Visit note: desktop automatic screw fastening machine, 200 a year

The customer rents assembly equipment to small contract assemblers. They want a bench machine that fetches M3 pan-head screws one by one and drives them at taught points. A unit changes site every few weeks, travels in a van and is set up by people who have never seen it. Loose screws end up everywhere, and operators lean on whatever is in front of them.

What they need:
- Work up to 300 x 250 mm and 10 kg, with screw faces 20 to 80 mm above the surface that carries it.
- Steel and stainless screws, 6 to 10 mm long, tightened to 0.1 to 1 N m. A screw left 1.5 mm proud must be reported.
- Tooling up to 5 kg on the head. Speeds of 600 mm/s across the work and 320 mm/s vertically.
- Return to a taught point within 0.1 mm.
- A hand leaning with 100 N on the working surfaces must not stop it.
- An emergency stop within the operator's reach; the head must not drop when power goes.
- A technician must reach any electrical unit without tipping the machine over.

What it must fit:
- A bench space 900 mm wide and 900 mm deep, under a shelf at 950 mm. Two people carry it: 70 kg at most.
- 230 V, 400 W, and shop air at 0.4 to 0.6 MPa.
- The screw presenter they already stock: 215 x 126 x 142 mm, about 3 kg, 24 V. The waiting screw lies on its centreline, 184 mm from the rear end and 70 mm up.

We are a milling and sheet-metal shop. No moulds or stamping dies will be made for this product, and our tumbler takes no sheet part over 300 mm, so longer edges are finished by hand.

The designer's answer:

**What has to move, and how hard**

1. **Load cases.** The work is 10 kg. I allow 5 kg for the table, nest and slide under it, so 15 kg moves front to back. The head is about 8.4 kg, or 13.4 kg with 5 kg of tooling. About 7.7 kg of that also moves vertically, which is 76 N. With 2 m/s² ramps, the work axis needs 15 × 2 = 30 N and the cross axis 27 N, plus friction. Full speed comes after 0.6²/(2 × 2) = 0.09 m.

**Who carries whom**

2. **The table moves in Y under a fixed bridge; the head moves in X and Z.** A travelling bridge would keep the work still, but it would move columns, beam and head together, about 27 kg against 15 kg, and need driving at both feet. Travels are 440, 320 and 100 mm.

3. **Bridge.** Two 16 mm aluminium columns stand 632 mm apart, screwed and dowelled to a 12 mm bed plate. Between deck and beam they are 365 mm high. As a portal with rigid joints they give 24 × 69,000 × 40,300/365³ = 1,370 N/mm sideways, so 27 N moves the beam 0.02 mm. The beam is a closed extrusion, 130 x 38 mm, because driving thrust acts 185 mm in front of it and twists it.

**Belts across, a screw down**

4. **X and Y use 15 mm toothed belts on 24-tooth pulleys, 72 mm a turn.** 600 mm/s is then 500 rpm. A 16 mm lead screw would need 2,250 rpm, where a stepper has little torque left. The 1.9 N m Y motor gives 1.9/0.01146 = 166 N standing. I count on half, 80 N, against 30 N plus friction. The 1.2 N m X motor gives 52 N on the same basis, against 27 N.

5. **Pulley support.** At 160 N a run the Y belt pulls its shaft with 320 N. A 688 bearing in a bracket beyond the pulley takes about two thirds of that. An eccentric screw sets the tension.

6. **Z uses a 16 x 16 ball screw.** A belt like X's would offer 52 N against a 76 N weight. The screw gives 1.2 × 2π/0.016 × 0.85 = 400 N standing and 200 N rated. I estimate 130 N at 320 mm/s, still to be tested. The falling load turns the screw with at most 76 × 0.016/2π = 0.19 N m. A 0.5 N m power-off brake sits on the screw itself, so it still holds if the Z belt breaks.

7. **Guides.** X and Y have two 15 mm rails 84 mm apart with four blocks. The master rail lies against a milled shoulder. Z has 12 mm rails. 5 kg at the bit, 123 mm in front of them, makes 6 N m. Over a 41 mm block pitch that is about 75 N a block.

8. **End stops.** The laden table at full speed carries ½ × 15 × 0.6² = 2.7 J. A pair of urethane buffers waits 3 mm beyond each end of travel.

**Picking a screw and feeling it seat**

9. **Vacuum holds the screw.** A magnetic bit would fail on stainless. At 0.06 MPa below atmosphere, the 5 mm nozzle bore holds with 0.06 × 19.6 = 1.2 N, far above a screw's weight. A floating PTFE bush seals round the turning bit.

10. **Driver and nozzle float separately on one small rail.** A rigid driver would need Z to follow the thread exactly. Two springs of about 0.84 N/mm, compressed 15 mm at the working point, press with 2 × 0.84 × 15 = 25 N; the driver's weight brings this to about 30 N. A seated screw leaves the driver at 8 mm of float and the sensor trips at 9 mm, so a screw 1 mm proud is reported.

11. **Driver.** I buy an inline screwdriver with a shut-off clutch, 0.1 to 1 N m, and clamp its 32 mm case between two milled halves.

12. **Presenter.** It stands on a laminate shelf at the left, pushed against corner stops by two set screws. An eccentric screw shifts the shelf 2 mm each way to bring the waiting screw into the bit's plane.

**Loose screws, leaning hands**

13. **A fixed stainless cover lies over the Y drive, and the table reaches round it on two risers.** Bellows would catch dropped screws in their folds. A steel bar, 30 x 8 mm, runs under the cover. 100 N at mid-span bends it 100 × 550³/(48 × 205,000 × 1,280) = 1.3 mm, and 2 mm is free above the saddle.

14. **The beam's front cover slides out sideways** after four screws, with the head in place and its locking pin drawn.

**Electrics as a drawer**

15. **All supplies, drives and valves sit on a 2 mm aluminium tray fixed to the rear panel.** It draws out at the back once four screws, the plugs, the screwdriver's lead and the air tube are undone. Mounting them on the floor pan would mean tipping the machine over. The emergency stop drops a force-guided relay that cuts drives and screwdriver, and the Z brake closes. Head cables run up a column and through a drag chain; the air tube goes the same way. The screwdriver's lead and the air tube leave the chain in slack loops for the Z stroke.

**Making, at 200 a year**

- Bed, columns, saddle, carriage, slide and tool parts: aluminium 6061, milled or routed from plate. Most take one main set-up plus a jig for edge holes, so no mould is needed.
- Beam and Y bed: 6063 extrusions from their own dies, sawn. Rail seat, shoulder and rail holes are cut in one set-up, so the rails run true to each other.
- Covers and chassis: 1 to 2 mm sheet, laser cut and folded. Small ones are tumbled; long ones have their edges brushed by hand.
- Deck and Y cover: polished stainless, with no paint to wear off.
- Idler pins, rods and nozzle: turned stainless 303.
- Shelf, stops and work nest: milled phenolic laminate.
- Bought: motors, drives, rails, ball screw, belts, pulleys, bearings, brake, locking pins, screwdriver, chain, pneumatics, pendant, supplies.

**Assembly and service**

1. Screw legs and Y bed, with rails, motor and belt, to the bed plate; lay on the deck.
2. Fit saddle, end blocks, cover, risers, table and its locking pin, then the presenter's shelf.
3. Build the bridge on the bench with belt, carriage and its locking pin; erect it and screw it from below.
4. Fit shell, floor pan, feet and the beam's top cover.
5. Hang the finished Z unit on the carriage and add the tool.
6. Lay chain and harness; close columns, hood and beam.
7. Clamp the driver, slide in the tray and plug it up.
8. Mount presenter and nest, test earth and stop circuit, then teach.

**Check against the brief**

- Work 300 x 250 mm: met by the travel of 440 x 320 mm, except for a strip about 25 mm wide at the left edge, which is to be tested. There the vacuum elbow comes within about 2 mm of the presenter.
- Faces 20 to 80 mm up: met on the bare table, where the nozzle tip covers 0 to 100 mm. The work nest takes 32 mm of that at its pockets' floors and 50 mm at its top.
- 10 kg work, 5 kg tooling, 600 and 320 mm/s: met by the force sums, with 2 m/s² ramps, except that 320 mm/s upward with full tooling is to be tested: 91 N against an estimated 130 N. The laden table's inertia at the motor, 15 × 0.01146² = 0.0020 kg m², is dozens of times the rotor's. Harsher ramps risk lost steps, and nothing measures position.
- M3 screws, 0.1 to 1 N m: met by the driver's range. A 10 mm screw clears an 80 mm face on the bare table by 10 mm.
- Proud screw: met, 1 mm, as long as the work's faces lie within 0.5 mm of their taught height, less the sensor's drift.
- 0.1 mm return: to be tested. A full step of a 200-step motor is 0.36 mm, so this relies on microstepping.
- 100 N hand: missed as a whole. Pressing down, it is met on the table, where rolling friction grows by about 1 N, and along the cover's middle, 1.3 of 2 mm. A push of more than about 50 N against the table's travel can cost steps. Missed at the cover's long edges, where the 1 mm sheet can bend onto the saddle, 1.5 mm below. The guard named under the trade-offs must keep hands off table and cover while the machine runs. With its door open the drives are off and any push shifts table or head, so both must find home again before the next run. Whether a cover edge leaned on then springs back is to be tested.
- Emergency stop and held head: met, with the button 158 mm behind the front edge and 0.5 against 0.19 N m.
- Electrical access: met for the tray, with half a metre free behind the machine; a 900 mm deep bench space leaves less, so there it must first be turned round. To be tested for the buttons and front panel, which lie at arm's length from the rear opening. The Y motor hangs just inside it; the other motors and the brake sit above the deck, behind screwed covers.
- Space: met without the guard, about 810 x 730 x 832 mm including hanging leads; to be checked with it on.
- Mass: 55 kg estimated, though adding up the pieces gives nearer 62 kg; to be weighed with the guard on. Its 9.5 kg walls make that 71.5 kg, so the limit is missed before frame and door: the guard must get lighter, or lift off and be carried apart if the customer agrees. Carrying handles aren't in the model yet.
- Set-up by newcomers: not shown; it needs an instruction plate and a trial with people new to the machine.
- 230 V, 400 W: met. Drives 166 W, controls 31 W and driver 60 W make 257 W before supply losses, about 300 W at 85 % efficiency.
- Air: met for the regulator, which covers 0.05 to 0.85 MPa; the ejector's vacuum at 0.4 MPa is to be tested.
- Presenter: met, with 1 and 3 mm taken up by the set screws.
- 200 a year: not costed, and hand brushing of long edges is the labour to watch.

Trade-offs, still open: the Y cover leaves an 11.5 mm slit at each side, where a screw can roll in; both need brush strips that let the saddle pass. X and Y have no brakes, and a loose tie is soon lost or forgotten, so each has a captive locking pin for transport. These are index plungers with a 4 mm pin, and both lock at mid-travel: one goes from the table's right riser into the side of the Y cover, the other from the carriage up into the beam cover's lower lip. A jolt of 3 g puts 13.4 × 29.4 = 394 N on the head's pin, which is 99 N/mm² on the 1 mm sheet, against a yield of at least 140. On Z it makes up to 3 × 0.19 = 0.57 N m, more than the brake's 0.5, so heavy tooling must come off for the van. A pin left in stalls its motor, which pulls 166 N at most. The beam cover runs 1 mm behind the head's back plate, so a bent one will rub; it must be stiffened or get a wider gap. The machine is open, with pinch points at the buffers and under the nozzle; each site needs its own guarding assessment. Guarding is missed: the machine must get a clear guard round the moving parts, stiff enough to lean on, with a door switch in the stop circuit; it must leave the emergency stop outside, and has 8 kg left below the 70 kg limit. Its walls, frame and door have to be worked out: four walls of 4 mm polycarbonate round 0.8 x 0.7 m, 0.66 m high, are 2.0 m² and already weigh 9.5 kg. How long X and Y run on without power decides whether the door must stay locked until they stand still.

The model that follows still lacks the guard, and must not be released without it.

design.py (build123d, millimetres) builds the pieces and their assembly, and ends with product, the parts list, where each made piece names the folder of its shop programs. Its other words: bodies: what moves as one, the first standing still; joins: how the copies of a body hold; joints: a tree, each at 0 in the pose drawn; stops: copies that meet at the end of a range; loops: pins that close a linkage; couples: gears, screws, belts and cables; springs: their two ends; cables: drawn only; order: each copy with the way it comes from, and how far; show: about six seconds of the product at work; carries: the load of its use; yearly: how many are made in a year; spec: the ratings, loads, sizes and flows of such a product; drives: what moves each axis; tools: tool points with their payload; unit: two parts of one bought reducer or screw. Part 1 of 5:

FILE: design.py
"""Desktop automatic screw fastening machine: Y table, X bridge, Z slide and a floating screwdriver."""

import math
from dataclasses import dataclass

from build123d import *


UP, DOWN, LEFT, RIGHT, FRONT, BACK = (0, 0, 1), (0, 0, -1), (-1, 0, 0), (1, 0, 0), (0, -1, 0), (0, 1, 0)
CUT = Mode.SUBTRACT

# ---- Shop standards
THIN, SHEET = 1, 1.5  # covers, chassis; bends have an inside radius of one thickness
SETBACK = 2 * SHEET + 0.5  # the edge beside a flange stops short of its bend
EDGE_BREAK = 0.2  # sheets too large for the tumbler have their cut edges brushed
LEAD_IN = 0.5
PITCH = {3: 0.5, 4: 0.7, 5: 0.8, 6: 1, 8: 1.25, 10: 1.5}  # ISO 261 coarse
CLEARANCE = {3: 3.4, 4: 4.5, 5: 5.5, 6: 6.6, 8: 9, 10: 11}  # ISO 273 medium
COUNTERBORE = {3: 6.5, 4: 8, 5: 9.5, 6: 11}
CLINCH = {3: (4.2, 6.3, 1.5), 4: (5.4, 7.9, 2)}  # self-clinching nuts: hole, body, height
DOWEL_D, DOWEL_L, DOWEL_TIGHT = 6, 16, 5.98
FIXTURE_SLIP, DOWEL_SLIP, COLUMN_SLIP, LONG_DOWEL_L = 6.05, 6.1, 6.2, 35
SMALL_DOWEL_D, SMALL_DOWEL_L, SMALL_TIGHT, SMALL_SLIP = 4, 12, 3.98, 4.1
REGISTER, REGISTER_PLAY = 1.5, 0.05  # a milled groove that locates the next piece
BLOCK_PLAY = 0.2  # beside a rail block, whose reference edge lies against the left flank of its groove
CAM_D, CAM_H, CAM_THROW = 14, 5, 2  # eccentric adjusting screws
CLIP, CLIP_REACH, CLIP_RISE, LEAD_BORE, LOOM_BORE = (19, 9.5, 2), 10, 5, 3, 7  # screwed tie mounts
GROMMET_SMALL, GROMMET_PLUG, GROMMET_LARGE = 14, 16, 26  # holes
PLUG_WAY = 12  # passes a three-way JST XH plug

# ---- Base
BASE_W, BASE_D, DECK_Z, DECK_LIP = 700, 600, 170, 14
FLOOR_Z, SHELL_INSET, SHELL_H, SHELL_RETURN = 26, 2, 140, 20
SHELL_X, SHELL_REAR = BASE_W / 2 - SHELL_INSET, BASE_D - SHELL_INSET - SHEET
NOTCH_W, NOTCH_H = 440, 57
PANEL_W, PANEL_H, PANEL_Y = 470, 66, 12
ROCKER_AT, ROCKER_CUT = (-172, PANEL_Y, 61), (28.5, 22)
SOCKET_AT, SOCKET_POSTS = (153, PANEL_Y, 52), 33.3  # D-sub DA-15, IEC 60807
SOCKET_CUT, SOCKET_CORNER, SOCKET_FLANK = (28.8, 11.4), 3.3, 10  # the DA-15 cut-out for mounting from behind, which the plug's shell enters
BED_T, BED_X, BED_Y = 12, 346, (4, 594)
BED_TOP = DECK_Z - THIN
BED_Z = BED_TOP - BED_T
BED_WINDOW_X = (92, 266)
BED_WINDOW_Y = {-1: [(30, 205), (230, 345), (395, 568)], 1: [(30, 225), (245, 325), (345, 568)]}  # left, right
SLOT_X, SLOT_Y = 66, (33, 576)  # the opening under the Y cover
DUCT_X, DUCT_Y = (333, 346), (500, 535)  # cable way into each column
FOOT_X, FOOT_Y, FOOT_D, FOOT_TOP = 309, (45, 555), 52, 50
PAN_Z = FLOOR_Z + SHEET
LEG_W, LEG_T, LEG_NECK, LEG_STEP = 75, 20, 35, 95
LEG_H = BED_Z - PAN_Z
PAN_X, PAN_REAR, PAN_RIM, PAN_END_RIM = 346, SHELL_REAR, 14, 23
TRAY_T, TRAY_X, TRAY_Y, TRAY_RIM, TRAY_END_RIM = 2, 268, (130, SHELL_REAR), 16, 25  # a drawer, with the rear panel as its face
TRAY_LAP, TRAY_STOP_W, TRAY_Z = 12, 240, PAN_Z + TRAY_T  # it slides on the pan, up to a rim that takes its two pins
REAR_W, REAR_H, REAR_FLANGE = 694, 129.5, 13
INLET_AT, INLET_CUT = (-200, SHELL_REAR + SHEET, 100), (27.5, 32)  # IEC 60320 C14
FAN_AT, FAN_HOLES = (200, SHELL_REAR, 95), 50
REGULATOR_AT, AIR_IN_AT = (-60, SHELL_REAR + SHEET, 100), (-125, SHELL_REAR, 100)
FEED_LEAD_AT = (-SHELL_X, 470, 138)
STRIP_X, STRIP_W, STRIP_Y = 324, 40, (26, 184)
BUTTON_Y, RESET_Y, STOP_Y = (52, 85), 125, 158
CONTROL_HOLES = [(BUTTON_Y[0], 19.2), (BUTTON_Y[1], 19.2), (RESET_Y, 12.2), (STOP_Y, 16.2)]

# ---- Electrics on the tray; a low lane along its middle passes under the Y motor
SUPPLY_X, AIR_X, MAINS_X, SWITCHGEAR_Y = -180, -92, -249, 215
AT_SUPPLY, AT_DRIVER_SUPPLY = Pos(SUPPLY_X, 420, TRAY_Z), Pos(SUPPLY_X, 205, TRAY_Z) * Rot(0, 0, 180)
AT_DRIVES = [Pos(x, 385, TRAY_Z) for x in (225, 147, 69)]  # X, Y, Z
AT_FUSES, AT_RELAY, AT_LIMITER = [Pos(x, SWITCHGEAR_Y, TRAY_Z) for x in (AIR_X, 95, 165)]
AT_VALVE, AT_EJECTOR, AT_FILTER = [Pos(AIR_X, y, TRAY_Z) for y in (505, 425, 345)]
AT_EARTH_BAR, INLET_EARTH_AT = Pos(SUPPLY_X, 560, TRAY_Z), (-228, 565, PAN_Z)
EARTH_AT, PANEL_EARTH_AT, REAR_EARTH_AT = (-240, 80, FLOOR_Z), (-227, PANEL_Y, 70), (-245, SHELL_REAR + SHEET, 70)
SHELL_EARTH_AT, BED_EARTH_AT = (-SHELL_X, 110, 75), (-290, 160, BED_Z)
TRUNKING = (300, 40, 25)
AT_TRUNKING = [Pos(95, 290, TRAY_Z), Pos(300, 350, PAN_Z) * Rot(0, 0, 90)]  # across the tray, along the pan
MAINS_LOOP_X, MAINS_LOOP_Y = 60, (108, 78)  # slack for the whole pull of the drawer
AT_MAINS_CLIPS = [Pos(MAINS_X, y, TRAY_Z) * Rot(0, 0, -90) for y in (495, 335, 175)] + [Pos(-110, MAINS_LOOP_Y[1], PAN_Z) * Rot(0, 0, 180)]
BOARD_W, BOARD_D, BOARD_T, BOARD_HOLES, STANDOFF_H = 170, 100, 1.6, (160, 90), 8
AT_BOARD = Pos(165, 510, PAN_Z + STANDOFF_H) * Rot(0, 0, 180)  # the plugs of leads that leave the tray lie just inside the rear panel
SOCKETS = {  # the middle of each keyed header; only headers with the same pin-out (the four sensors, the three drives) take like plugs
    "power": (-69, 42), "relay": (-53, 42), "valve": (-39, 42), "driver": (-26, 42), "vacuum": (-12, 42),
    "fan": (14, 42), "x step": (30, 42), "y step": (46, 42), "z step": (62, 42),
    "presenter": (-67, -42), "head": (-49, -42), "x home": (-31, -42), "y home": (-17, -42), "pendant": (28, -42), "panel": (56, -42),
}

# ---- Bridge
BRIDGE_Y, BRIDGE_D, BEAM_Z = 420, 120, (535, 675)
BRIDGE_MID, BRIDGE_REAR = BRIDGE_Y + BRIDGE_D / 2, BRIDGE_Y + BRIDGE_D
SPAN, COLUMN_T = 632, 16
COLUMN_X, COLUMN_D, COLUMN_H = (SPAN + COLUMN_T) / 2, BRIDGE_D - 2 * THIN, BEAM_Z[1] - THIN - DECK_Z
COLUMN_SCREW_Z, BEAM_SCREW_X, BEAM_SCREW_Z = (190, 510), 343.5, (566, 651)
CORE_H, CORE_D, CORE_WALL, CORE_CORNER = 130, 38, 4, 14  # beam extrusion
COVER_LIP, TOP_SLOT, BUMPER = 13.5, 25, (20, 9)
LIP_SLOT, LIP_PLAY = 8, 1  # the beam cover slides out sideways through the columns, with the head in place

# ---- Guides and belt stages: u along the travel, v across it, w up from the rails' seat
GAUGE, SEAT_T, SHOULDER_H = 84, 8, 2.5  # the master rail lies against a milled shoulder
CARRIAGE_L, SADDLE_L, CARRIAGE_T = 136, 112, 8  # the saddle stops a finger's gap short of the end block, ISO 13854
MOTOR_S, MOTOR_HOLES, MOTOR_PILOT, MOTOR_FLANGE = 56.4, 47.14, 38.1, 5  # NEMA 23
SHAFT_L, SHAFT_FLAT = 38, (4, 30)
OUTBOARD_U, OUTBOARD_FOOT, OUTBOARD_V, OUTBOARD_W = (-12, 35), 18, 32, (25, 33)  # the bracket of the bearing beyond the pulley
BELT_PITCH, TEETH, BELT_W, Z_BELT_W = 3, 24, 15, 9  # HTD 3M
BELT_LAND, BELT_TOOTH, BELT_BACK = 0.38, 1.15, 0.85
PITCH_R = BELT_PITCH * TEETH / (2 * math.pi)
FEED = BELT_PITCH * TEETH / 360  # mm a degree
BELT_MID, PULLEY_HUB, FLANGE_D = 14.5, 7, 28
IDLER_W, IDLER_SEAT = 18, 13.5
IDLER_BORE, IDLER_RIM, IDLER_PRESS, PIN_BORE, PIN_COLLAR = 13.5, 1, 0.01, 5.2, 5
TENSIONER_T, TENSIONER_U, TENSIONER_W, CAM_U = 5, (-40, 12), 48, -26
CLAMP_L, CLAMP_T, CLAMP_FOOT, JAW_T = 42, 11, 1.5, 4
BUFFER_D, BUFFER_H, BUFFER_V, SENSOR_HOLES, FLAG_DROP = 20, 20, 47, 19, 11.5
END_BUFFER_D, END_BUFFER_L, END_BUFFER_V, END_BUFFER_W = 15, 25, 26, 35.5  # a pair stops the laden table, 2.7 J, in 6 mm
OVERRUN, STRIKER_T = 3, 6


@dataclass(frozen=True)
class Guide:
    """A size of profile rail and its block."""
    width: float
    height: float
    pitch: float
    screw: int
    sink: float
    top: float
    gap: float
    block_w: float
    block_l: float
    steel_l: float
    holes: tuple
    deep: float


RAIL_15 = Guide(15, 15, 60, 4, 5.3, 28, 4.3, 34, 61.4, 39.4, (26, 26), 5)
RAIL_12 = Guide(12, 8, 25, 3, 4.5, 13, 3, 27, 34.7, 21.7, (15, 20), 3.5)


def frame(origin, x, z):
    return Location(Plane(origin, x_dir=x, z_dir=z))


def facing(point, way):
    return Location(Plane(point, z_dir=way))


def both(half):
    return (-half, half)


def corners(a, b, z=0):
    return [(x, y, z) for x in both(a / 2) for y in both(b / 2)]


def row(count, pitch):
    return [(k - (count - 1) / 2) * pitch for k in range(count)]


def rail_holes(guide, length):
    return row(int((length - 12) // guide.pitch) + 1, guide.pitch)


class Stage:
    """Two rails, four blocks, a carriage and a home sensor about the middle of a travel."""

    def __init__(self, at, guide, travel, pose, length, block_pitch, rail_l, sensor, idler=0, motor=0):
        self.at, self.guide, self.travel, self.length, self.rail_l, self.centres = at, guide, travel, length, rail_l, motor - idler
        self.range = [-travel / 2 - pose, travel / 2 - pose]
        self.carriage = at * Pos(pose, 0, 0)
        self.rails = [at * Pos(0, v, 0) for v in both(GAUGE / 2)]
        self.blocks = [self.carriage * Pos(u, v, 0) for v in both(GAUGE / 2) for u in both(block_pitch / 2)]
        self.sensor, self.flag = at * Pos(*sensor, 0), self.carriage * Pos(-length / 2, sensor[1], guide.top)
        self.idler, self.motor = at * Pos(idler, 0, 0), at * Pos(motor, 0, -SEAT_T)


HEAD_X, BIT_Y, TABLE_Y = -213, 285, 125
Y_SEAT, Y_MID, X_SEAT, Z_SEAT, Z_MID = 144, BIT_Y, 470, 408, 601
Y = Stage(frame((0, Y_MID, Y_SEAT), BACK, UP), RAIL_15, 320, TABLE_Y - Y_MID, SADDLE_L, 66, 470, (-241, -38), idler=-205, motor=254)
X = Stage(frame((0, X_SEAT, BEAM_Z[0] + CORE_H / 2), RIGHT, FRONT), RAIL_15, 440, HEAD_X, CARRIAGE_L, 66, 590, (-301, -38), idler=-270, motor=279)
Z = Stage(frame((HEAD_X, Z_SEAT, Z_MID), DOWN, FRONT), RAIL_12, 100, -10, 76, 41, 178, (-100, -53))
SHOULDER_V = (GAUGE + RAIL_15.width) / 2
BELT_STAGES = (Y, X)

# ---- Table
Y_BED_W, Y_BED_U = 160, (-255, 297)
Y_COVER_W, Y_COVER_Y, Y_COVER_H, Y_COVER_LIP = 170, (28, 592), 21, 9.5
END_BLOCK, SPINE = (164, 12, 18.5), (30, 560, 8)  # the spine bears a hand that leans on the cover
RISER_X, RISER = 92, (12, 130, 22)
TABLE, FIXTURE = (220, 140, 10), (240, 160, 50)
NEST_X, NEST, NEST_PINS = 60.5, (66, 52, 18), 40
LOCK_D, LOCK_L, LOCK_STROKE, LOCK_HOLE = 8, 12, 5, 5  # index plungers that hold table and head for transport
SADDLE_TOP = Y_SEAT + RAIL_15.top + CARRIAGE_T

# ---- Head
HOOD_W, HOOD_Y, HOOD_Z, HOOD_NOTCH = 140, (335, 418), (463, 778), (75, 40)
BOX_Y, BOX_Z = (418.5, 490), 678
BOX_SOCKETS, BOX_SOCKET_HOLE, HEAD_PLUG_Z = [(-57, 724), (-41, 704)], 12.2, (3.5, 37.5)  # GX12, for motor and for brake and sensors
BACK_T, BACK_Z, BACK_WINDOW = 10, (466, 736), (48, 140)
BACK_W = HOOD_W - 2 * THIN
PAD_V, PAD_H, EAR_GAP = (-75, 85), 16, 68  # the carriage's pads pass round the beam cover
SCREW_Y, LEAD, Z_CENTRES = 382, 16, 72  # ball screw 16 x 16
HOUSING_W, UPPER_Z, UPPER_H, UPPER_NOSE, LOWER_Z, LOWER_H, LOWER_NOSE = 50, 709, 20, 20, 494, 12, 23
RETAINER, NIP = (40, 38, 4), 0.4  # the outer rings stand proud by the nip, so that the retainer clamps them
SLIDE_W, SLIDE_H, WING_T, SLIDE_REAR, NUT_D, NUT_BODY = 112, Z.length, 10, 22, 28, 35
NUT_SQUARE = 38 / math.sqrt(2)  # DIN 69051 flange; four of its six holes are used and drawn
MOTOR_PLATE_Y = (402, BOX_Y[1] - THIN)
B688, B6000, B7001 = (8, 16, 5), (10, 26, 8), (12, 28, 8)  # ISO 15 bearings: bore, outside, width
THREAD_Z = (LOWER_Z + 8.5, UPPER_Z + UPPER_H - 2 * B7001[2])
SCREW_END = 50  # above the thread

# ---- Tool
TOOL_Y, TOOL_W, TOOL_Z, TONGUE = 339, 40, (325, 645), (18, 30)
TOOL_T, RAIL_GROOVE = 18, 1  # behind and before the float rail's seat; the working thrust moves the bit 0.05
FLOAT_RAIL_L, DRIVER_FLOAT, NOZZLE_FLOAT = 100, 10, 13
TRIP_FLOAT, SENSOR_RANGE, SENSOR_L, SENSOR_X, FLOAT_STOP_X, TARGET_H = 9, 1.5, 45, 4.5, -7, 2.8  # it senses a steel screw head
FLOAT_FACE = TOOL_Y - RAIL_12.top - BIT_Y  # the blocks' face, behind the bit
HOLDER_W, HOLDER_H, HOLDER_Z, CAP_D, GRIP_D, SLIT = 68, 28, 392, 25, 32, 1
BAR, BAR_Z = (66, 25, 13), 444
ROD_D, ROD_X, ROD_Y, ROD_SOCKET, ROD_PLAY = 5, 26, 34, 6, 1.1  # the rail guides; the rods only carry springs and stops
ROD_WASHER = (3.2, 9, 0.8)  # ISO 7093
ARM_W, ARM_T, ARM_Z, ARM_FOOT, ARM_NOSE, ARM_BLOCK_Z = 26, 13, (294, 365), 12, 12, 344
LUG_X, LUG_Z = 32, (346, 354)
ARM_HEAD_W, ARM_FLARE = 33, (30, 38)  # its head embraces the block
ROD_ENDS = (HOLDER_Z - HOLDER_H / 2, LUG_Z[0])  # left, right
ROD_LENGTHS = [BAR_Z + ROD_SOCKET - z for z in ROD_ENDS]
DRIVER_SPRING = dict(wire=0.8, outer=7.5, active_coils=16, free_length=45, fitted_length=BAR_Z - HOLDER_Z - HOLDER_H / 2)
POCKET_D, POCKET_H = 8, 1  # centres each end of the nozzle spring, whose wire is thinner than the gap round its rod
NOZZLE_SPRING_Z = (LUG_Z[1] - POCKET_H, ROD_ENDS[0] + POCKET_H)
NOZZLE_SPRING = dict(wire=0.5, outer=7.5, active_coils=7, free_length=36, fitted_length=NOZZLE_SPRING_Z[1] - NOZZLE_SPRING_Z[0])
NOZZLE_D, NOZZLE_FLATS, NOZZLE_BODY, NOZZLE_L, NOZZLE_SHANK, NOZZLE_TIP = 15, 13, 13, 22, 10, 7.5
NOZZLE_BORE, HEAD_SOCKET, PORT_Z = 5, (5.8, 2.5), -6.5  # the bit runs clear; socket for an ISO 7045 M3 head
SEAL_BORE, SEAL_D, SEAL_T, SEAL_FLOAT, SEAL_LIP = 4.05, 9, 3, 0.1, 1.5  # the seal floats with the bit, and the vacuum seats it
SHANK_L = ARM_FOOT - SEAL_LIP - SEAL_FLOAT - SEAL_T

# ---- Presenter, its shelf, and the pendant
FEEDER_X, FEEDER, FEEDER_STEP = -397, (215, 126, 142), (134, 66)
SHELF, SUPPORT, SUPPORT_X, SUPPORT_RIM = (240, 151, 10), (124, 146, 19), -232, 20
STOP_L, STOP_WALL, STOP_H = 33, 12, 14
SUPPORT_TAIL = (96, 36, 8)  # behind the presenter; its cam brings the pickup point into the plane of the bit
FEEDER_INSET, FEEDER_CLAMP_L = 1, 40  # the steel housing lies inside the side plates' edges, and bears on the right stops
PENDANT_AT, PENDANT_TURN, PENDANT_H = (239, 26, DECK_Z), 4.5, 28
PENDANT_OUTLINE = [(53, 0), (53, 92), (76, 126), (76, 210)]

# ---- Drag chain: the heading of each free link, from the lower run round to the head
CHAIN_PITCH, CHAIN_W, CHAIN_H, CHAIN_Y, CHAIN_X, CHAIN_LAID = 30, 38, 18, 522, 23, 7
CHAIN_HEADINGS = [16, 43, 68, 93, 118, 143, 165, 179, 181, 187, 190, 190, 187, 184]
CHAIN_BENDS = [b - a for a, b in zip([0, *CHAIN_HEADINGS], CHAIN_HEADINGS)]
AT_LINKS = [Pos(CHAIN_X, CHAIN_Y, BEAM_Z[1] + CHAIN_H / 2) * Rot(0, -CHAIN_BENDS[0], 0)]
for bend in CHAIN_BENDS[1:]:
    AT_LINKS.append(AT_LINKS[-1] * Pos(CHAIN_PITCH, 0, 0) * Rot(0, -bend, 0))
AT_CHAIN_RUN = Pos(AT_LINKS[0].position) * Pos(-CHAIN_LAID * CHAIN_PITCH, 0, 0)
AT_CHAIN_END = Pos((AT_LINKS[-1] * Pos(CHAIN_PITCH, 0, 0)).position)
TIE = (18, 12)  # inside of the tie round the bundle
BRACKET_X, BRACKET_W, BRACKET_D, BRACKET_H, BRACKET_T = -8, 30, 51, 62, 3

# ---- Where each piece's origin lies in the machine
AT_BED, AT_DECK, AT_FLOOR, AT_TRAY = Pos(0, 0, BED_Z), Pos(0, 0, DECK_Z), Pos(0, 0, FLOOR_Z), Pos(0, 0, PAN_Z)
AT_TRAY_PINS = [frame((x, TRAY_Y[0] + TRAY_T, PAN_Z + 15), RIGHT, FRONT) for x in both(100)]
AT_PANEL, AT_REAR, AT_STRIP = Pos(0, PANEL_Y, FLOOR_Z), Pos(0, SHELL_REAR, FLOOR_Z), Pos(STRIP_X, STRIP_Y[0], DECK_Z)
SIDES = ((-1, 180), (1, 0))
AT_LEGS = [Pos(side * FOOT_X, y, PAN_Z) * Rot(0, 0, turn) for side, turn in SIDES for y in FOOT_Y]
AT_FEET = [Pos(side * FOOT_X, y, 0) for side, _ in SIDES for y in FOOT_Y]
AT_COLUMNS = [Pos(side * COLUMN_X, BRIDGE_MID, DECK_Z) * Rot(0, 0, turn) for side, turn in SIDES]
AT_BEAM_COVER = Pos(0, BRIDGE_Y, BEAM_Z[0])
AT_Y_COVER = Pos(0, sum(Y_COVER_Y) / 2, DECK_Z)
Y_COVER_L = Y_COVER_Y[1] - Y_COVER_Y[0]
AT_END_BLOCKS = [AT_Y_COVER * Rot(0, 0, turn) * Pos(0, THIN + (END_BLOCK[1] - Y_COVER_L) / 2, 0) for turn in (0, 180)]
SPINE_Z = Y_COVER_H - THIN - SPINE[2]
AT_SPINE = AT_Y_COVER * Pos(0, 0, SPINE_Z)
AT_RISERS = [Pos(x, TABLE_Y, SADDLE_TOP) for x in both(RISER_X)]
AT_TABLE = Pos(0, TABLE_Y, SADDLE_TOP + RISER[2])
AT_FIXTURE = AT_TABLE * Pos(0, 0, TABLE[2])
AT_CLAMPS = [s.carriage * Pos(0, PITCH_R + BELT_BACK, 0) for s in BELT_STAGES]
AT_OUTBOARDS = [s.motor * Pos(0, 0, SEAT_T) for s in BELT_STAGES]
AT_BELT_CAMS = [s.idler * Pos(CAM_U, 0, 0) for s in BELT_STAGES]
AT_Y_BUFFERS, AT_X_BUFFERS = [[s.at * facing((end * ((s.travel + s.length) / 2 + OVERRUN + END_BUFFER_L), v, END_BUFFER_W), (-end, 0, 0))
                               for end in (-1, 1) for v in both(END_BUFFER_V)] for s in BELT_STAGES]
AT_Z_BUFFERS = [Z.at * Pos(u, BUFFER_V, 0) for u in both((Z.rail_l + BUFFER_D) / 2)]
SPACER_L = round(AT_END_BLOCKS[1].position.Y - END_BLOCK[1] / 2 - AT_Y_BUFFERS[2].position.Y)
AT_FLAGS = [s.flag * Pos(0, 0, t / 2) for s, t in ((Y, CARRIAGE_T), (X, CARRIAGE_T), (Z, WING_T))]
FLAG_SIDES = (-1, -1, 1)
AT_LOCKS = [AT_RISERS[1] * facing((RISER[0] / 2, -8, 6), RIGHT), facing((HEAD_X + 20, 428, X.at.position.Z + PAD_V[0] + PAD_H / 2 - LOCK_L), DOWN)]
AT_LOCK_HOLES = [Pos(0, Y_MID - TABLE_Y, 0) * AT_LOCKS[0], Pos(-HEAD_X, 0, 0) * AT_LOCKS[1]]  # both lock at mid-travel, into the covers
AT_BACK = Pos(HEAD_X, Z_SEAT, BACK_Z[0])
AT_UPPER, AT_LOWER = Pos(HEAD_X, SCREW_Y, UPPER_Z), Pos(HEAD_X, SCREW_Y, LOWER_Z)
AT_RETAINER, AT_BALL_SCREW = AT_UPPER * Pos(0, 0, UPPER_H), Pos(HEAD_X, SCREW_Y, THREAD_Z[1])
AT_SLIDE = Pos(HEAD_X, SCREW_Y, Z.carriage.position.Z)
AT_MOTOR_PLATE = Pos(HEAD_X, SCREW_Y + Z_CENTRES, BACK_Z[1])
AT_MOTORS = [Y.motor * Rot(0, 0, -90), X.motor, AT_MOTOR_PLATE * Rot(0, 0, -90)]
AT_ROTORS = [Y.motor, X.motor, AT_MOTOR_PLATE * Rot(0, 0, 90)]
AT_PULLEYS = [s.motor * Pos(0, 0, SEAT_T + BELT_MID - BELT_W / 2 - 2 - PULLEY_HUB) for s in BELT_STAGES]
AT_Z_PULLEYS = [at * Pos(0, 0, THREAD_Z[1] + SCREW_END - at.position.Z) * Rot(180, 0, 0) for at in (AT_ROTORS[2], AT_BALL_SCREW)]  # hubs up, belt near the bearings
AT_HOOD, AT_BOX = Pos(HEAD_X, HOOD_Y[0], HOOD_Z[0]), Pos(HEAD_X, BOX_Y[1], BOX_Z)
AT_BRACKET = Pos(HEAD_X + BRACKET_X, BOX_Y[1], AT_CHAIN_END.position.Z - CHAIN_H / 2)
AT_TOOL_PLATE, AT_BAR = Pos(HEAD_X, TOOL_Y, TOOL_Z[0]), Pos(HEAD_X, BIT_Y + ROD_Y, BAR_Z)
AT_FLOAT_RAIL = frame((HEAD_X, TOOL_Y, TOOL_Z[0] + FLOAT_RAIL_L / 2), DOWN, FRONT)
AT_FLOAT_BLOCKS = [frame((HEAD_X, TOOL_Y, z), DOWN, FRONT) for z in (HOLDER_Z, ARM_BLOCK_Z)]
AT_HOLDER, AT_ARM = Pos(HEAD_X, BIT_Y, HOLDER_Z), Pos(HEAD_X, BIT_Y, ARM_Z[0])
AT_RODS = [Pos(HEAD_X + x, BIT_Y + ROD_Y, z) for x, z in zip(both(ROD_X), ROD_ENDS)]
AT_FLOAT_SENSOR, AT_STOP_NUT = AT_BAR * Pos(SENSOR_X, 0, BAR[2]), AT_BAR * Pos(FLOAT_STOP_X, 0, BAR[2])
AT_SENSOR_FACE = AT_HOLDER * Pos(SENSOR_X, ROD_Y, HOLDER_H / 2 + TARGET_H + TRIP_FLOAT + SENSOR_RANGE)
AT_SUPPORT = Pos(SUPPORT_X, BIT_Y, DECK_Z)
AT_SHELF_CAM = AT_SUPPORT * Pos(0, (SUPPORT[1] + SUPPORT_TAIL[1]) / 2 + CAM_THROW, 0)
AT_SHELF = Pos(FEEDER_X + FEEDER[0] - FEEDER_INSET + STOP_WALL - SHELF[0] / 2, BIT_Y + (SHELF[1] - FEEDER[1]) / 2 - STOP_WALL, DECK_Z + SUPPORT[2])
AT_FEEDER_CLAMPS = [AT_SHELF * Rot(0, 0, turn) * Pos(0, (size - STOP_WALL) / 2, SHELF[2]) for turn, size in ((0, SHELF[1]), (90, SHELF[0]))]
FEEDER_GAPS = (SHELF[1] - 2 * STOP_WALL - FEEDER[1], SHELF[0] - 2 * STOP_WALL - FEEDER[0] + 2 * FEEDER_INSET)
AT_STOPS = [AT_SHELF * Pos(p) * Rot(0, 0, turn) for p, turn in zip(corners(*SHELF), (0, -90, 90, 180))]
AT_FEEDER = Pos(FEEDER_X, BIT_Y, DECK_Z + SUPPORT[2] + SHELF[2])
AT_PENDANT = Pos(PENDANT_AT) * Rot(0, 0, PENDANT_TURN)
AT_SOCKET = frame(SOCKET_AT, RIGHT, FRONT)
AT_STUDS = [Pos(EARTH_AT), facing(PANEL_EARTH_AT, BACK), facing(REAR_EARTH_AT, FRONT), facing(SHELL_EARTH_AT, RIGHT), Pos(INLET_EARTH_AT)]
AT_BED_EARTH = facing(BED_EARTH_AT, DOWN)
PENDANT_SOCKET = (-14, 5, 9.5)
AT_PLUGS = [AT_SOCKET, AT_PENDANT * frame(PENDANT_SOCKET, RIGHT, FRONT)]
AT_LARGE_GROMMET = Pos(-255, CHAIN_Y, BEAM_Z[1] - THIN)
AT_BOX_SOCKETS = [facing((HEAD_X + x, BOX_Y[1], z), BACK) for x, z in BOX_SOCKETS]
AT_AIR_GROMMET, AT_GLAND, AT_HEAD_HOLE = facing(AIR_IN_AT, BACK), facing(FEED_LEAD_AT, LEFT), Z.sensor * Pos(-19, -3, 0)
AT_DUCTS = [Pos(x, sum(DUCT_Y) / 2, DECK_Z) for x in both(sum(DUCT_X) / 2)]
AT_TIES = [AT_CHAIN_RUN * Pos(-15, 0, 0), AT_CHAIN_END * Pos(-CHAIN_PITCH - 15, 0, 0)]
AT_CABLE_CLAMP = frame((-285, X_SEAT + CORE_D, X.at.position.Z + 10), DOWN, RIGHT)
AT_LEAD_CLIPS = [frame((HEAD_X + side * TOOL_W / 2, TOOL_Y + TOOL_T / 2, z), DOWN, (side, 0, 0)) for side, z in ((-1, 604), (1, 530))]
AT_HEAD_CLIP, AT_TUBE_CLIP = frame((HEAD_X - 63, Z_SEAT, 620), DOWN, FRONT), frame((HEAD_X - HOOD_W / 2, 468, 724), (0, -2, -1), LEFT)
AT_COVER_PADS = [Pos(x, X_SEAT + 12, BEAM_Z[0] + CORE_H) for x in row(3, 160)]

# Dowels, at the joint face, pointing from the pressed end to the slip end
COLUMN_DOWELS = [at * Pos(0, y, -THIN) for at in AT_COLUMNS for y in both(18)]
FIXTURE_DOWELS = [AT_FIXTURE * Pos(0, y, 0) for y in (-55, 45)]  # unequal, so that a fixture goes on one way only
HEAD_DOWELS = [X.carriage * Pos(u, v, X_SEAT - Z_SEAT - BACK_T) for u, v in zip((-18, 44), PAD_V)]
Y_BED_X = (SLOT_X + Y_BED_W / 2) / 2
Y_BED_DOWELS = [facing((-Y_BED_X, y, BED_Z), DOWN) for y in (110, 490)]
TABLE_DOWELS = [at * Pos(0, 8, 0) for at in AT_RISERS]  # from the saddle, through the risers
CLAMP_DOWELS = [at * Pos(6, CLAMP_T / 2, RAIL_15.top) for at in AT_CLAMPS]
CORE_DOWELS = [X.at * facing((end * SPAN / 2, v, -SEAT_T / 2), (end, 0, 0)) for end in (1, -1) for v in both(48)]
AT_NEST_PINS = [AT_FIXTURE * Pos(x + dx, 19, FIXTURE[2] - NEST[2]) for x in both(NEST_X) for dx in both(NEST_PINS / 2)]


class Screws:
    """A pattern of like screws: where their heads bear, which way they come out, and how much they clamp."""

    STANDARDS = {"Cap": "ISO4762", "Button": "ISO7380", "Panel": "ISO7380", "Set": "ISO4026", "Hexagon": "ISO4017"}
    patterns = []

    def __init__(self, kind, d, length, grip, heads, out, places, body="frame"):
        self.kind, self.d, self.length, self.grip, self.body = kind, d, length, grip, body
        self.piece, self.standard = f"{kind} screw M{d}x{length}", f"{self.STANDARDS[kind]} M{d}x{length}"
        self.seats = [at * facing(head, out) for at in (places if isinstance(places, list) else [places]) for head in heads]
        before = sum(len(s.seats) for s in self.patterns if s.piece == self.piece)
        self.names = [f"{self.piece}-{before + k + 1}" for k in range(len(self.seats))]
        self.patterns.append(self)

    def nuts(self, sheet):
        """Places of clinch nuts behind the sheet that the screws go into."""
        return [seat * Pos(0, 0, -self.grip - sheet) * Rot(180, 0, 0) for seat in self.seats]


def rail_screws(guide, rail_l, rails, body):
    grip = guide.height - guide.sink
    return Screws("Cap", guide.screw, {4: 16, 3: 10}[guide.screw], grip, [(u, 0, grip) for u in rail_holes(guide, rail_l)], UP, rails, body)


def block_screws(guide, length, grip, blocks, body):
    return Screws("Cap", guide.screw, length, grip, corners(*guide.holes, guide.top + grip), UP, blocks, body)


def clip_screws(clips, body):
    return Screws("Button", 4, 8, CLIP[2], [(0, 0, CLIP[2])], UP, clips, body)


# ---- Screws of the base
HERE = Pos(0, 0, 0)
LEG_SCREWS = Screws("Cap", 6, 16, 5.5, [(x, 0, LEG_H + 5.5) for x in (-29, -11)], UP, AT_LEGS)
SHELL_SCREWS = Screws("Button", 4, 10, SHEET, [(LEG_W / 2 + SHEET, 0, z) for z in (22, 78)], RIGHT, AT_LEGS)
PAN_SCREWS = Screws("Button", 4, 10, SHEET, [(-29, 0, -SHEET)], DOWN, AT_LEGS)
PANEL_SCREWS = Screws("Panel", 4, 8, SHEET, [(x, 0, 16) for x in row(3, 199)], FRONT, AT_PANEL)
REAR_SCREWS = Screws("Button", 4, 8, SHEET, [(x, SHEET, z) for x in both(336) for z in (20, 110)], BACK, AT_REAR)
RIM_SCREWS = Screws("Button", 4, 8, SHEET, [(x, SHEET, 16) for x in row(3, 199)], BACK, AT_REAR)
STRIP_SCREWS = Screws("Button", 3, 8, 2 * THIN, [(0, y, THIN) for y in (5, STRIP_Y[1] - STRIP_Y[0] - 5)], UP, AT_STRIP)
SUPPLY_SCREWS = Screws("Button", 4, 6, TRAY_T, corners(50, 150, -TRAY_T), DOWN, AT_SUPPLY)
DRIVER_SUPPLY_SCREWS = Screws("Button", 4, 6, TRAY_T, corners(50, 80, -TRAY_T), DOWN, AT_DRIVER_SUPPLY)
DRIVE_SCREWS = Screws("Button", 4, 8, 3, [(0, y, 3) for y in both(56)], UP, AT_DRIVES)
UNIT_HOLES = 44
UNIT_SCREWS = Screws("Button", 4, 8, 3, [(x, 0, 3) for x in both(UNIT_HOLES / 2)], UP, [AT_RELAY, AT_VALVE, AT_EJECTOR, AT_FILTER, AT_FUSES, AT_LIMITER, AT_EARTH_BAR])
TRUNKING_SCREWS = [Screws("Button", 4, 8, 2, [(x, 0, 2) for x in both(120)], UP, at) for at in AT_TRUNKING]
TRAY_CLIP_SCREWS, PAN_CLIP_SCREW = clip_screws(AT_MAINS_CLIPS[:3], "frame"), clip_screws(AT_MAINS_CLIPS[3], "frame")
BOARD_POINTS = [(x, y) for x in row(3, BOARD_HOLES[0] / 2) for y in both(BOARD_HOLES[1] / 2)]
BOARD_SCREWS = Screws("Button", 3, 6, BOARD_T, [(x, y, BOARD_T) for x, y in BOARD_POINTS], UP, AT_BOARD)
FAN_SCREWS = Screws("Cap", 4, 30, SHEET, corners(FAN_HOLES, FAN_HOLES, SHEET), UP, frame(FAN_AT, RIGHT, BACK))
REGULATOR_SCREWS = Screws("Button", 4, 8, 2, [(x, 2, 32) for x in both(24)], BACK, Pos(REGULATOR_AT))
EARTH_SCREW = Screws("Button", 4, 8, 0.8, [(0, 0, 0.8)], UP, AT_BED_EARTH)
SHELF_SCREWS = Screws("Cap", 5, 16, 4.5, corners(SUPPORT[0] - SUPPORT_RIM, 70, SUPPORT[2] + 4.5), UP, AT_SUPPORT)
SUPPORT_SCREWS = Screws("Cap", 5, 20, SUPPORT_TAIL[2] + 1 + THIN, [(x, 0, SUPPORT_TAIL[2] + 1) for x in both(38)], UP, AT_SHELF_CAM)
STOP_SCREWS = Screws("Cap", 4, 16, 8, [(6, 25, 8), (25, 6, 8)], UP, AT_STOPS)
FEEDER_CLAMP_SCREWS = Screws("Cap", 4, 16, 8, [(x, 0, 8) for x in both(13)], UP, AT_FEEDER_CLAMPS)
FEEDER_SET_SCREWS = [Screws("Set", 5, STOP_WALL, -gap, [(0, STOP_WALL / 2 - gap, STOP_H / 2)], BACK, at) for at, gap in zip(AT_FEEDER_CLAMPS, FEEDER_GAPS)]

# ---- Screws of the stages
RAIL_SCREWS = [rail_screws(s.guide, s.rail_l, s.rails, body) for s, body in ((Y, "frame"), (X, "frame"), (Z, "head"))]
BLOCK_SCREWS = [block_screws(RAIL_15, 12, CARRIAGE_T, Y.blocks, "table"), block_screws(RAIL_15, 8, CARRIAGE_T / 2, X.blocks, "head"),
                block_screws(RAIL_12, 10, 7, Z.blocks, "slide")]
CARRIERS, RIDERS = ("frame", "frame", "head"), ("table", "head", "slide")
MOTOR_SCREWS = [Screws("Cap", 5, 12, MOTOR_FLANGE, corners(MOTOR_HOLES, MOTOR_HOLES, -MOTOR_FLANGE), DOWN, at, body) for at, body in zip(AT_MOTORS, CARRIERS)]
SENSOR_SCREWS = [Screws("Cap", 3, 10, 3, [(0, v, 3) for v in both(SENSOR_HOLES / 2)], UP, s.sensor, body) for s, body in zip((Y, X, Z), CARRIERS)]
FLAG_SCREWS = [Screws("Button", 3, 6, THIN, [(-THIN, side * v, 0) for v in (7, 15)], LEFT, at, body) for at, side, body in zip(AT_FLAGS, FLAG_SIDES, RIDERS)]
PULLEY_SCREWS = [Screws("Set", 4, 5, 0, [(8.5, 0, PULLEY_HUB / 2)], RIGHT, [at, at * Rot(0, 0, 90) * Pos(0.5, 0, 0)], body)  # on the flat, and square to it
                 for at, body in zip(AT_PULLEYS + AT_Z_PULLEYS, ("y rotor", "x rotor", "z rotor", "ball screw"))]
OUTBOARD_SCREWS = [Screws("Cap", 5, 30, 23, [(OUTBOARD_U[1] - OUTBOARD_FOOT / 2, v, 23) for v in both(8)], UP, at) for at in AT_OUTBOARDS]
TENSIONER_SCREWS = [Screws("Cap", 5, 12, TENSIONER_T + 1, [(0, v, TENSIONER_T + 1) for v in both(17.5)], UP, at) for at in AT_BELT_CAMS]
IDLER_GRIP = PIN_COLLAR + 2 * B688[2] + 1
IDLER_SCREWS = [Screws("Cap", 5, 20, IDLER_GRIP, [(0, 0, TENSIONER_T + IDLER_GRIP)], UP, s.idler) for s in BELT_STAGES]
CLAMP_SCREWS = [Screws("Cap", 4, 12, CARRIAGE_T / 2, [(u, CLAMP_T / 2, RAIL_15.top + CARRIAGE_T / 2) for u in both(15)], UP, at, body) for at, body in zip(AT_CLAMPS, RIDERS)]
JAW_GRIP = JAW_T + BELT_LAND + BELT_BACK
JAW_SCREWS = [Screws("Cap", 3, 12, JAW_GRIP, [(0, -JAW_GRIP, BELT_MID + w) for w in both(10)], FRONT, at, body) for at, body in zip(AT_CLAMPS, RIDERS)]

# ---- Screws of table and bridge
Y_BED_SCREWS = Screws("Cap", 5, 16, 6.5, [(x, 300 + y, 6.5) for x in both(Y_BED_X) for y in row(4, 150)], UP, AT_BED)
END_BLOCK_SCREWS = Screws("Cap", 4, 20, 13, [(x, 0, 12) for x in both(74)], UP, AT_END_BLOCKS)
SPINE_SCREWS = Screws("Cap", 4, 12, 5, [(x, 0, SPINE_Z - 5) for x in both(8)], DOWN, AT_END_BLOCKS)
Y_COVER_SCREWS = Screws("Button", 5, 10, THIN, [(x, -END_BLOCK[1] / 2 - THIN, 10) for x in both(45)], FRONT, AT_END_BLOCKS)
TABLE_SCREWS = Screws("Cap", 4, 35, 27.5, [(0, y, 27.5) for y in both(25)], UP, AT_RISERS, "table")
FIXTURE_SCREWS = Screws("Cap", 5, 50, 42, corners(2 * RISER_X, 86, 42), UP, AT_FIXTURE, "table")
COLUMN_SCREWS = Screws("Cap", 8, 30, BED_T + THIN, [(0, y, -BED_T - THIN) for y in both(42)], DOWN, AT_COLUMNS)
CORE_PORTS = [(v, w - CORE_D / 2) for v, w, _ in corners(CORE_H - CORE_CORNER, CORE_D - CORE_CORNER)]
CORE_SCREWS = Screws("Cap", 6, 30, COLUMN_T, [(SPAN / 2 + COLUMN_T, v, w) for v, w in CORE_PORTS], RIGHT, [X.at, X.at * Rot(0, 0, 180)])
COLUMN_COVER_SCREWS = Screws("Button", 4, 8, THIN, [(x, -BRIDGE_D / 2, z) for x in both(COLUMN_X) for z in COLUMN_SCREW_Z], FRONT,
                             [Pos(0, BRIDGE_MID, 0) * Rot(0, 0, turn) for turn in (0, 180)])
BEAM_COVER_SCREWS = Screws("Button", 3, 6, THIN, [(x, BRIDGE_Y - THIN, z) for x in both(BEAM_SCREW_X) for z in BEAM_SCREW_Z], FRONT, HERE)
REAR_COVER_SCREWS = Screws("Button", 3, 6, THIN, [(x, BRIDGE_REAR + THIN, z) for x in both(BEAM_SCREW_X) for z in BEAM_SCREW_Z], BACK, HERE)
TOP_COVER_SCREWS = Screws("Button", 4, 8, THIN, [(0, y, COLUMN_H + THIN) for y in both(35)], UP, AT_COLUMNS)
CHAIN_RUN_SCREWS = Screws("Button", 4, 6, 2, [(0, y, 2 - CHAIN_H / 2) for y in both(9)], UP, AT_CHAIN_RUN)

# ---- Screws of head and tool
HEAD_SCREWS = Screws("Cap", 6, 16, 3.5, [(u, v, X_SEAT - Z_SEAT - BACK_T + 3.5) for u in both(60) for v in PAD_V], UP, X.carriage, "head")
UPPER_SCREWS, LOWER_SCREWS = [Screws("Cap", 5, 12, 4.5, [(x, Z_SEAT - SCREW_Y + 4.5, h / 2) for x in both(19.5)], BACK, at, "head")
                              for at, h in ((AT_UPPER, UPPER_H), (AT_LOWER, LOWER_H))]
RETAINER_SCREWS = Screws("Cap", 3, 10, RETAINER[2] + NIP, corners(26, 26, RETAINER[2]), UP, AT_RETAINER, "head")
BRAKE_POINTS = [(20 * math.cos(math.radians(a)), 20 * math.sin(math.radians(a))) for a in (90, 210, 330)]
BRAKE_SCREWS = Screws("Cap", 3, 30, 25, [(x, y, -25) for x, y in BRAKE_POINTS], DOWN, AT_LOWER, "head")
MOTOR_PLATE_SCREWS = Screws("Cap", 5, 16, SEAT_T, [(x, BACK_T / 2, BACK_Z[1] - BACK_Z[0] + SEAT_T) for x in both(36)], UP, AT_BACK, "head")
JACK_TIP = AT_MOTOR_PLATE.position.Y - MOTOR_S / 2 - Z_SEAT  # two screws push the Z motor's flange back, to tension its belt
Z_JACK_SCREWS = Screws("Set", 3, 16, 16 - JACK_TIP, [(x, JACK_TIP - 16, BACK_Z[1] - BACK_Z[0] - 3.5) for x in both(22.5)], FRONT, AT_BACK, "head")
HEAD_CLIP_SCREW, TUBE_CLIP_SCREW, LEAD_CLIP_SCREWS = clip_screws(AT_HEAD_CLIP, "head"), clip_screws(AT_TUBE_CLIP, "head"), clip_screws(AT_LEAD_CLIPS, "slide")
HOOD_SCREWS = Screws("Button", 3, 6, THIN, [(HOOD_W / 2, 0, z) for z in (500, 573, 673)], RIGHT,
                     [Pos(HEAD_X, Z_SEAT + BACK_T / 2, 0) * Rot(0, 0, turn) for turn in (0, 180)], "head")
BOX_SCREWS = Screws("Button", 3, 6, THIN, [(HOOD_W / 2, y, SEAT_T / 2) for y in both(22)], RIGHT, [AT_MOTOR_PLATE * Rot(0, 0, turn) for turn in (0, 180)], "head")
BRACKET_SCREWS = Screws("Button", 4, 12, THIN + BRACKET_T, [(AT_BRACKET.position.X + x, BOX_Y[1] + BRACKET_T, BACK_Z[1] + SEAT_T / 2) for x in both(7)], BACK, HERE, "head")
CHAIN_END_SCREWS = Screws("Button", 4, 8, 2, [(-CHAIN_PITCH, y, 2 - CHAIN_H / 2) for y in both(9)], UP, AT_CHAIN_END, "head")
NUT_SCREWS = Screws("Cap", 5, 20, 10, corners(NUT_SQUARE, NUT_SQUARE, SLIDE_H / 2 + 10), UP, AT_SLIDE, "slide")
TOOL_SCREWS = Screws("Cap", 5, 20, 12.5, [(x, TOOL_Y + TOOL_T - 12.5 - SCREW_Y, z) for x in both(12) for z in (-30, 16)], FRONT, AT_SLIDE, "slide")
FLOAT_RAIL_SCREWS = rail_screws(RAIL_12, FLOAT_RAIL_L, AT_FLOAT_RAIL, "slide")
BAR_SCREWS = Screws("Cap", 4, 30, 21 - RAIL_GROOVE, [(x, TOOL_Y - BIT_Y - ROD_Y - 21, BAR[2] / 2) for x in both(14.5)], FRONT, AT_BAR, "slide")
ROD_TOP_SCREWS = Screws("Cap", 3, 12, BAR[2] - ROD_SOCKET, [(x, 0, BAR[2]) for x in both(ROD_X)], UP, AT_BAR, "slide")
ROD_END_SCREWS = Screws("Button", 3, 6, ROD_WASHER[2], [(0, 0, -ROD_WASHER[2])], DOWN, AT_RODS, "slide")
FLOAT_STOP = Screws("Hexagon", 4, 45, 4, [(0, 0, 4)], UP, AT_STOP_NUT, "slide")
HOLDER_SCREWS = block_screws(RAIL_12, 16, ARM_T, AT_FLOAT_BLOCKS[0], "driver")
ARM_SCREWS = block_screws(RAIL_12, 16, ARM_T, AT_FLOAT_BLOCKS[1], "nozzle")
CAP_SCREWS = Screws("Cap", 5, 30, 19.5, [(x, SLIT / 2 - 19.5, 0) for x in both(24)], FRONT, AT_HOLDER, "driver")
CAP_SET_SCREW = Screws("Set", 4, 8, -1, [(0, -GRIP_D / 2 - 8, 0)], FRONT, AT_HOLDER, "driver")  # bears on the plastic case: secured with cyanoacrylate
SENSOR_TARGET = Screws("Hexagon", 4, 8, 0, [(SENSOR_X, ROD_Y, HOLDER_H / 2)], UP, AT_HOLDER, "driver")
FLANK_SCREW = Screws("Cap", 5, 12, 1, [(HOLDER_W / 2 + 1, 25, 0)], RIGHT, AT_HOLDER, "driver")  # a fixing point for accessories
NOZZLE_SET_SCREW = Screws("Set", 4, 5, NOZZLE_SHANK / 2 + 5 - ARM_NOSE, [(0, -NOZZLE_SHANK / 2 - 5, SHANK_L / 2)], FRONT, AT_ARM, "nozzle")

PAN_FIXINGS = (PANEL_SCREWS, TRUNKING_SCREWS[1], PAN_CLIP_SCREW)
TRAY_FIXINGS = (RIM_SCREWS, DRIVE_SCREWS, UNIT_SCREWS, TRUNKING_SCREWS[0], TRAY_CLIP_SCREWS)
CLINCH_M4 = [(at, sheet) for screws, t, sheet in (
    *[(s, SHEET, "Pan-1") for s in PAN_FIXINGS], *[(s, TRAY_T, "Tray-1") for s in TRAY_FIXINGS], (REAR_SCREWS, SHEET, "Shell-1"), (TUBE_CLIP_SCREW, THIN, "Motor cover-1"),
    (REGULATOR_SCREWS, SHEET, "Rear panel-1"), (CHAIN_RUN_SCREWS, THIN, "Beam top cover-1"), (CHAIN_END_SCREWS, BRACKET_T, "Chain bracket-1")) for at in screws.nuts(t)]
CLINCH_M3 = [(at, f"Column cover-{1 + (at.position.X > 0)}") for screws in (BEAM_COVER_SCREWS, REAR_COVER_SCREWS) for at in screws.nuts(THIN)]


# ---- Features; each works on the part that is being built

def block(x, y, z, mode=Mode.ADD):
    """A box between limits."""
    with Locations((sum(x) / 2, sum(y) / 2, sum(z) / 2)):
        Box(abs(x[1] - x[0]), abs(y[1] - y[0]), abs(z[1] - z[0]), mode=mode)


def rounded(x, y, z, radius, axis=Axis.Z, mode=Mode.ADD):
    """A box between limits, its edges along the axis rounded."""
    with BuildPart() as shape:
        block(x, y, z)
        fillet(shape.edges().filter_by(axis), radius)
    add(shape.part, mode=mode)


def rounds(places, d, span, mode=Mode.ADD):
    """A cylinder along the z of each place, between two heights."""
    with Locations(*[at * Pos(0, 0, sum(span) / 2) for at in places]):
        Cylinder(d / 2, abs(span[1] - span[0]), mode=mode)


def boss(d, span, point=(0, 0, 0), way=UP):
    rounds([facing(point, way)], d, span)


def hole(d, span, point=(0, 0, 0), way=UP):
    rounds([facing(point, way)], d, span, CUT)


def seats(places, d, depth):
    """Reamed or bored seats under the places, each with its lead-in."""
    rounds(places, d, (-depth, 0), CUT)
    with Locations(*[at * Pos(0, 0, -LEAD_IN / 2) for at in places]):
        Cone(d / 2, d / 2 + LEAD_IN, LEAD_IN, mode=CUT)


def blind_seats(mouths, d, depth):
    """Reamed dowel holes that end in the drill's point."""
    drill = round(d - 0.2, 1)
    seats(mouths, d, depth)
    with Locations(*[mouth * Pos(0, 0, -depth) for mouth in mouths]):
        Cone(0, drill / 2, 0.3 * drill, align=(Align.CENTER, Align.CENTER, Align.MAX), mode=CUT)


def register(width, y, z):
    """An upright groove for a piece of that width."""
    block(both((width + REGISTER_PLAY) / 2), y, z, CUT)


def block_groove(y, z):
    """An upright groove for a float block: the left flank locates it, the right one stands clear."""
    block((-RAIL_12.block_w / 2, RAIL_12.block_w / 2 + BLOCK_PLAY), y, z, CUT)


def hexagon(flats, span, mode=Mode.ADD):
    with BuildSketch(Plane.XY.offset(span[0])) as outline:
        RegularPolygon(flats / 2, 6, major_radius=False)
    extrude(outline.sketch, amount=span[1] - span[0], mode=mode)


def turned(profile, mode=Mode.ADD):
    """A body of revolution about z from (radius, z) points."""
    with BuildSketch(Plane.XZ) as half:
        Polygon(*profile, align=None)
    revolve(half.sketch, Axis.Z, mode=mode)


def slots(places, length, width, span):
    """Round-ended slots along the x of each place."""
    with BuildSketch(*[Plane(at).offset(span[0]) for at in places]) as outline:
        SlotOverall(length, width)
    extrude(outline.sketch, amount=span[1] - span[0], mode=CUT)


def cam_slots(cam, heads, t):
    """A slot across the x of an eccentric screw, and one along it for each clamping screw."""
    slots([cam * Rot(0, 0, 90)], CAM_D + 2 * CAM_THROW + 1, CAM_D + 0.2, (0, t))
    slots([cam * Pos(at.position.X, at.position.Y, 0) for at in own(heads, cam)], CLEARANCE[5] + 2 * CAM_THROW + 1, CLEARANCE[5], (0, t))

def fold(plane, outside, t, length):
    """Sheet folded square along the points of its outer face, the length centred on the plane."""
    points = [Vector(p) for p in outside]
    ways = [(b - a).normalized() for a, b in zip(points, points[1:])]
    normals = [ways[0].cross(ways[1]).cross(way) * t for way in ways]
    inside = [p + a + b for p, a, b in zip(points, [Vector(), *normals], [*normals, Vector()])]
    with BuildSketch(plane) as section:
        Polygon(*points, *inside[::-1], align=None)
        for knees, radius in ((points[1:-1], 2 * t), (inside[1:-1], t)):
            fillet([v for v in section.vertices() if any((Vector(v) - k).length < 1e-6 for k in knees)], radius)
    extrude(section.sketch, amount=length / 2, both=True)


def break_edges(sheet, t, size):
    """Chamfers the outline, slots and windows of a sheet on both its faces; size 0 leaves it as cut."""
    if size:
        skins = [face for face in sheet.faces() if 2 * face.area > t * sum(edge.length for edge in face.edges())]
        rims = [edge for face in skins for loop in face.wires() if len(loop.edges()) > 1 for edge in loop.edges()]
        chamfer([edge for edge in rims if rims.count(edge) == 1], size)


def own(places, at):
    """Places in the machine, as seen from a piece's origin."""
    return [at.inverse() * place for place in places]


def turned_over(places):
    return [at * Rot(180, 0, 0) for at in places]


def clear(at, *patterns):
    for screws in patterns:
        rounds(own(screws.seats, at), CLEARANCE[screws.d], (-screws.grip, 0), CUT)


def counterbore(at, *patterns, deep=10):
    for screws in patterns:
        clear(at, screws)
        rounds(own(screws.seats, at), COUNTERBORE[screws.d], (0, deep), CUT)


def blind_threads(mouths, d, engaged):
    """Threads 1.5 pitches past the screw's tip, drilled 2 pitches further."""
    deep = math.ceil(engaged + 1.5 * PITCH[d])
    rounds(mouths, d, (-deep, 0), CUT)
    rounds(mouths, d - PITCH[d], (-deep - 2 * PITCH[d], 0), CUT)


def tap(at, *patterns):
    for screws in patterns:
        blind_threads([seat * Pos(0, 0, -screws.grip) for seat in own(screws.seats, at)], screws.d, screws.length - screws.grip)


def tap_through(at, thickness, *patterns):
    for screws in patterns:
        rounds(own(screws.seats, at), screws.d, (-screws.grip - thickness, -screws.grip), CUT)


def clinch_holes(at, t, *patterns):
    for screws in patterns:
        rounds(own(screws.nuts(t), at), CLINCH[screws.d][0], (-t, 0), CUT)


# ---- Base

def make_bed():
    through = (0, BED_T)
    with BuildPart() as bed:
        rounded(both(BED_X), BED_Y, through, 4)
        rounded(both(SLOT_X), SLOT_Y, through, 6, mode=CUT)
        rounded((STRIP_X - 15, STRIP_X + 15), (BUTTON_Y[0] - 15, STOP_Y + 15), through, 6, mode=CUT)
        for side in (-1, 1):
            for y in BED_WINDOW_Y[side]:
                rounded([side * x for x in BED_WINDOW_X], y, through, 15, mode=CUT)
            rounded((side * (DUCT_X[0] - 1.5), side * (BED_X + 10)), (DUCT_Y[0] - 2, DUCT_Y[1] + 2), through, 6, mode=CUT)
        counterbore(AT_BED, LEG_SCREWS, Y_BED_SCREWS)
        clear(AT_BED, COLUMN_SCREWS)
        tap_through(AT_BED, BED_T, EARTH_SCREW, END_BLOCK_SCREWS, SUPPORT_SCREWS, STRIP_SCREWS)
        rounds(own([AT_SHELF_CAM], AT_BED), 6, (-THIN - BED_T, 0), CUT)
        seats(own(COLUMN_DOWELS + [Pos(at.position) * Pos(0, 0, BED_T) for at in Y_BED_DOWELS], AT_BED), DOWEL_TIGHT, BED_T)
    return bed.part


def make_leg():
    with BuildPart() as leg:
        block(both(LEG_W / 2), both(LEG_T / 2), (0, LEG_H))
        rounded((LEG_NECK - LEG_W / 2, LEG_W), both(LEG_T), (LEG_STEP, 2 * LEG_H), 10, Axis.Y, CUT)  # room for the buttons
        blind_threads([facing((0, 0, 0), DOWN)], 10, FOOT_TOP - PAN_Z + 3)
        tap(AT_LEGS[-1], LEG_SCREWS, SHELL_SCREWS, PAN_SCREWS)
    return leg.part


def make_deck(edge_break=EDGE_BREAK):
    x, through = BASE_W / 2, (-THIN, 0)
    with BuildPart() as deck:
        fold(Plane.YZ, [(0, -DECK_LIP), (0, 0), (BASE_D, 0), (BASE_D, -DECK_LIP)], THIN, BASE_W - 5 * THIN)
        fold(Plane.XZ.offset(-BASE_D / 2), [(-x, -DECK_LIP), (-x, 0), (x, 0), (x, -DECK_LIP)], THIN, BASE_D - 5 * THIN)
        rounded(both(SLOT_X), (Y_COVER_Y[0] + THIN + END_BLOCK[1], SLOT_Y[1]), through, 6, mode=CUT)
        for side in (-1, 1):
            rounded([side * x for x in DUCT_X], DUCT_Y, through, 4, mode=CUT)
        for y, d in CONTROL_HOLES:
            hole(d, through, (STRIP_X, y, 0))
        rounds(own(COLUMN_DOWELS, AT_DECK), CLEARANCE[DOWEL_D], (0, THIN), CUT)
        rounds(own([AT_SHELF_CAM], AT_DECK), CLEARANCE[6], through, CUT)
        clear(AT_DECK, COLUMN_SCREWS, END_BLOCK_SCREWS, SUPPORT_SCREWS, STRIP_SCREWS)
        break_edges(deck, THIN, edge_break)
    return deck.part


def make_shell(edge_break=EDGE_BREAK):
    x, y, cheek = SHELL_X, SHELL_INSET, NOTCH_H - SHEET
    outline = [(SHELL_RETURN - x, SHELL_REAR), (-x, SHELL_REAR), (-x, y), (x, y), (x, SHELL_REAR), (x - SHELL_RETURN, SHELL_REAR)]
    with BuildPart() as shell:
        fold(Plane.XY.offset(SHELL_H / 2), outline, SHEET, SHELL_H)
        block(both(NOTCH_W / 2 + 2 * SHEET), (0, PANEL_Y), (0, NOTCH_H), CUT)
        block(both(NOTCH_W / 2 + 3 * SHEET), (0, PANEL_Y), (cheek, NOTCH_H), CUT)  # bend reliefs
        for side in (-1, 1):  # the cheeks of the recess
            edge = side * NOTCH_W / 2
            fold(Plane.XY.offset(cheek / 2), [(edge + side * 10, y), (edge, y), (edge, PANEL_Y - 0.3)], SHEET, cheek)
        clear(AT_FLOOR, SHELL_SCREWS)
        clinch_holes(AT_FLOOR, SHEET, REAR_SCREWS)
        rounds(own([AT_GLAND], AT_FLOOR), 16.2, (-SHEET, 0), CUT)  # M16 gland
        rounds(own(AT_STUDS[3:4], AT_FLOOR), 4, (0, SHEET), CUT)  # earth stud
        break_edges(shell, SHEET, edge_break)
    return shell.part
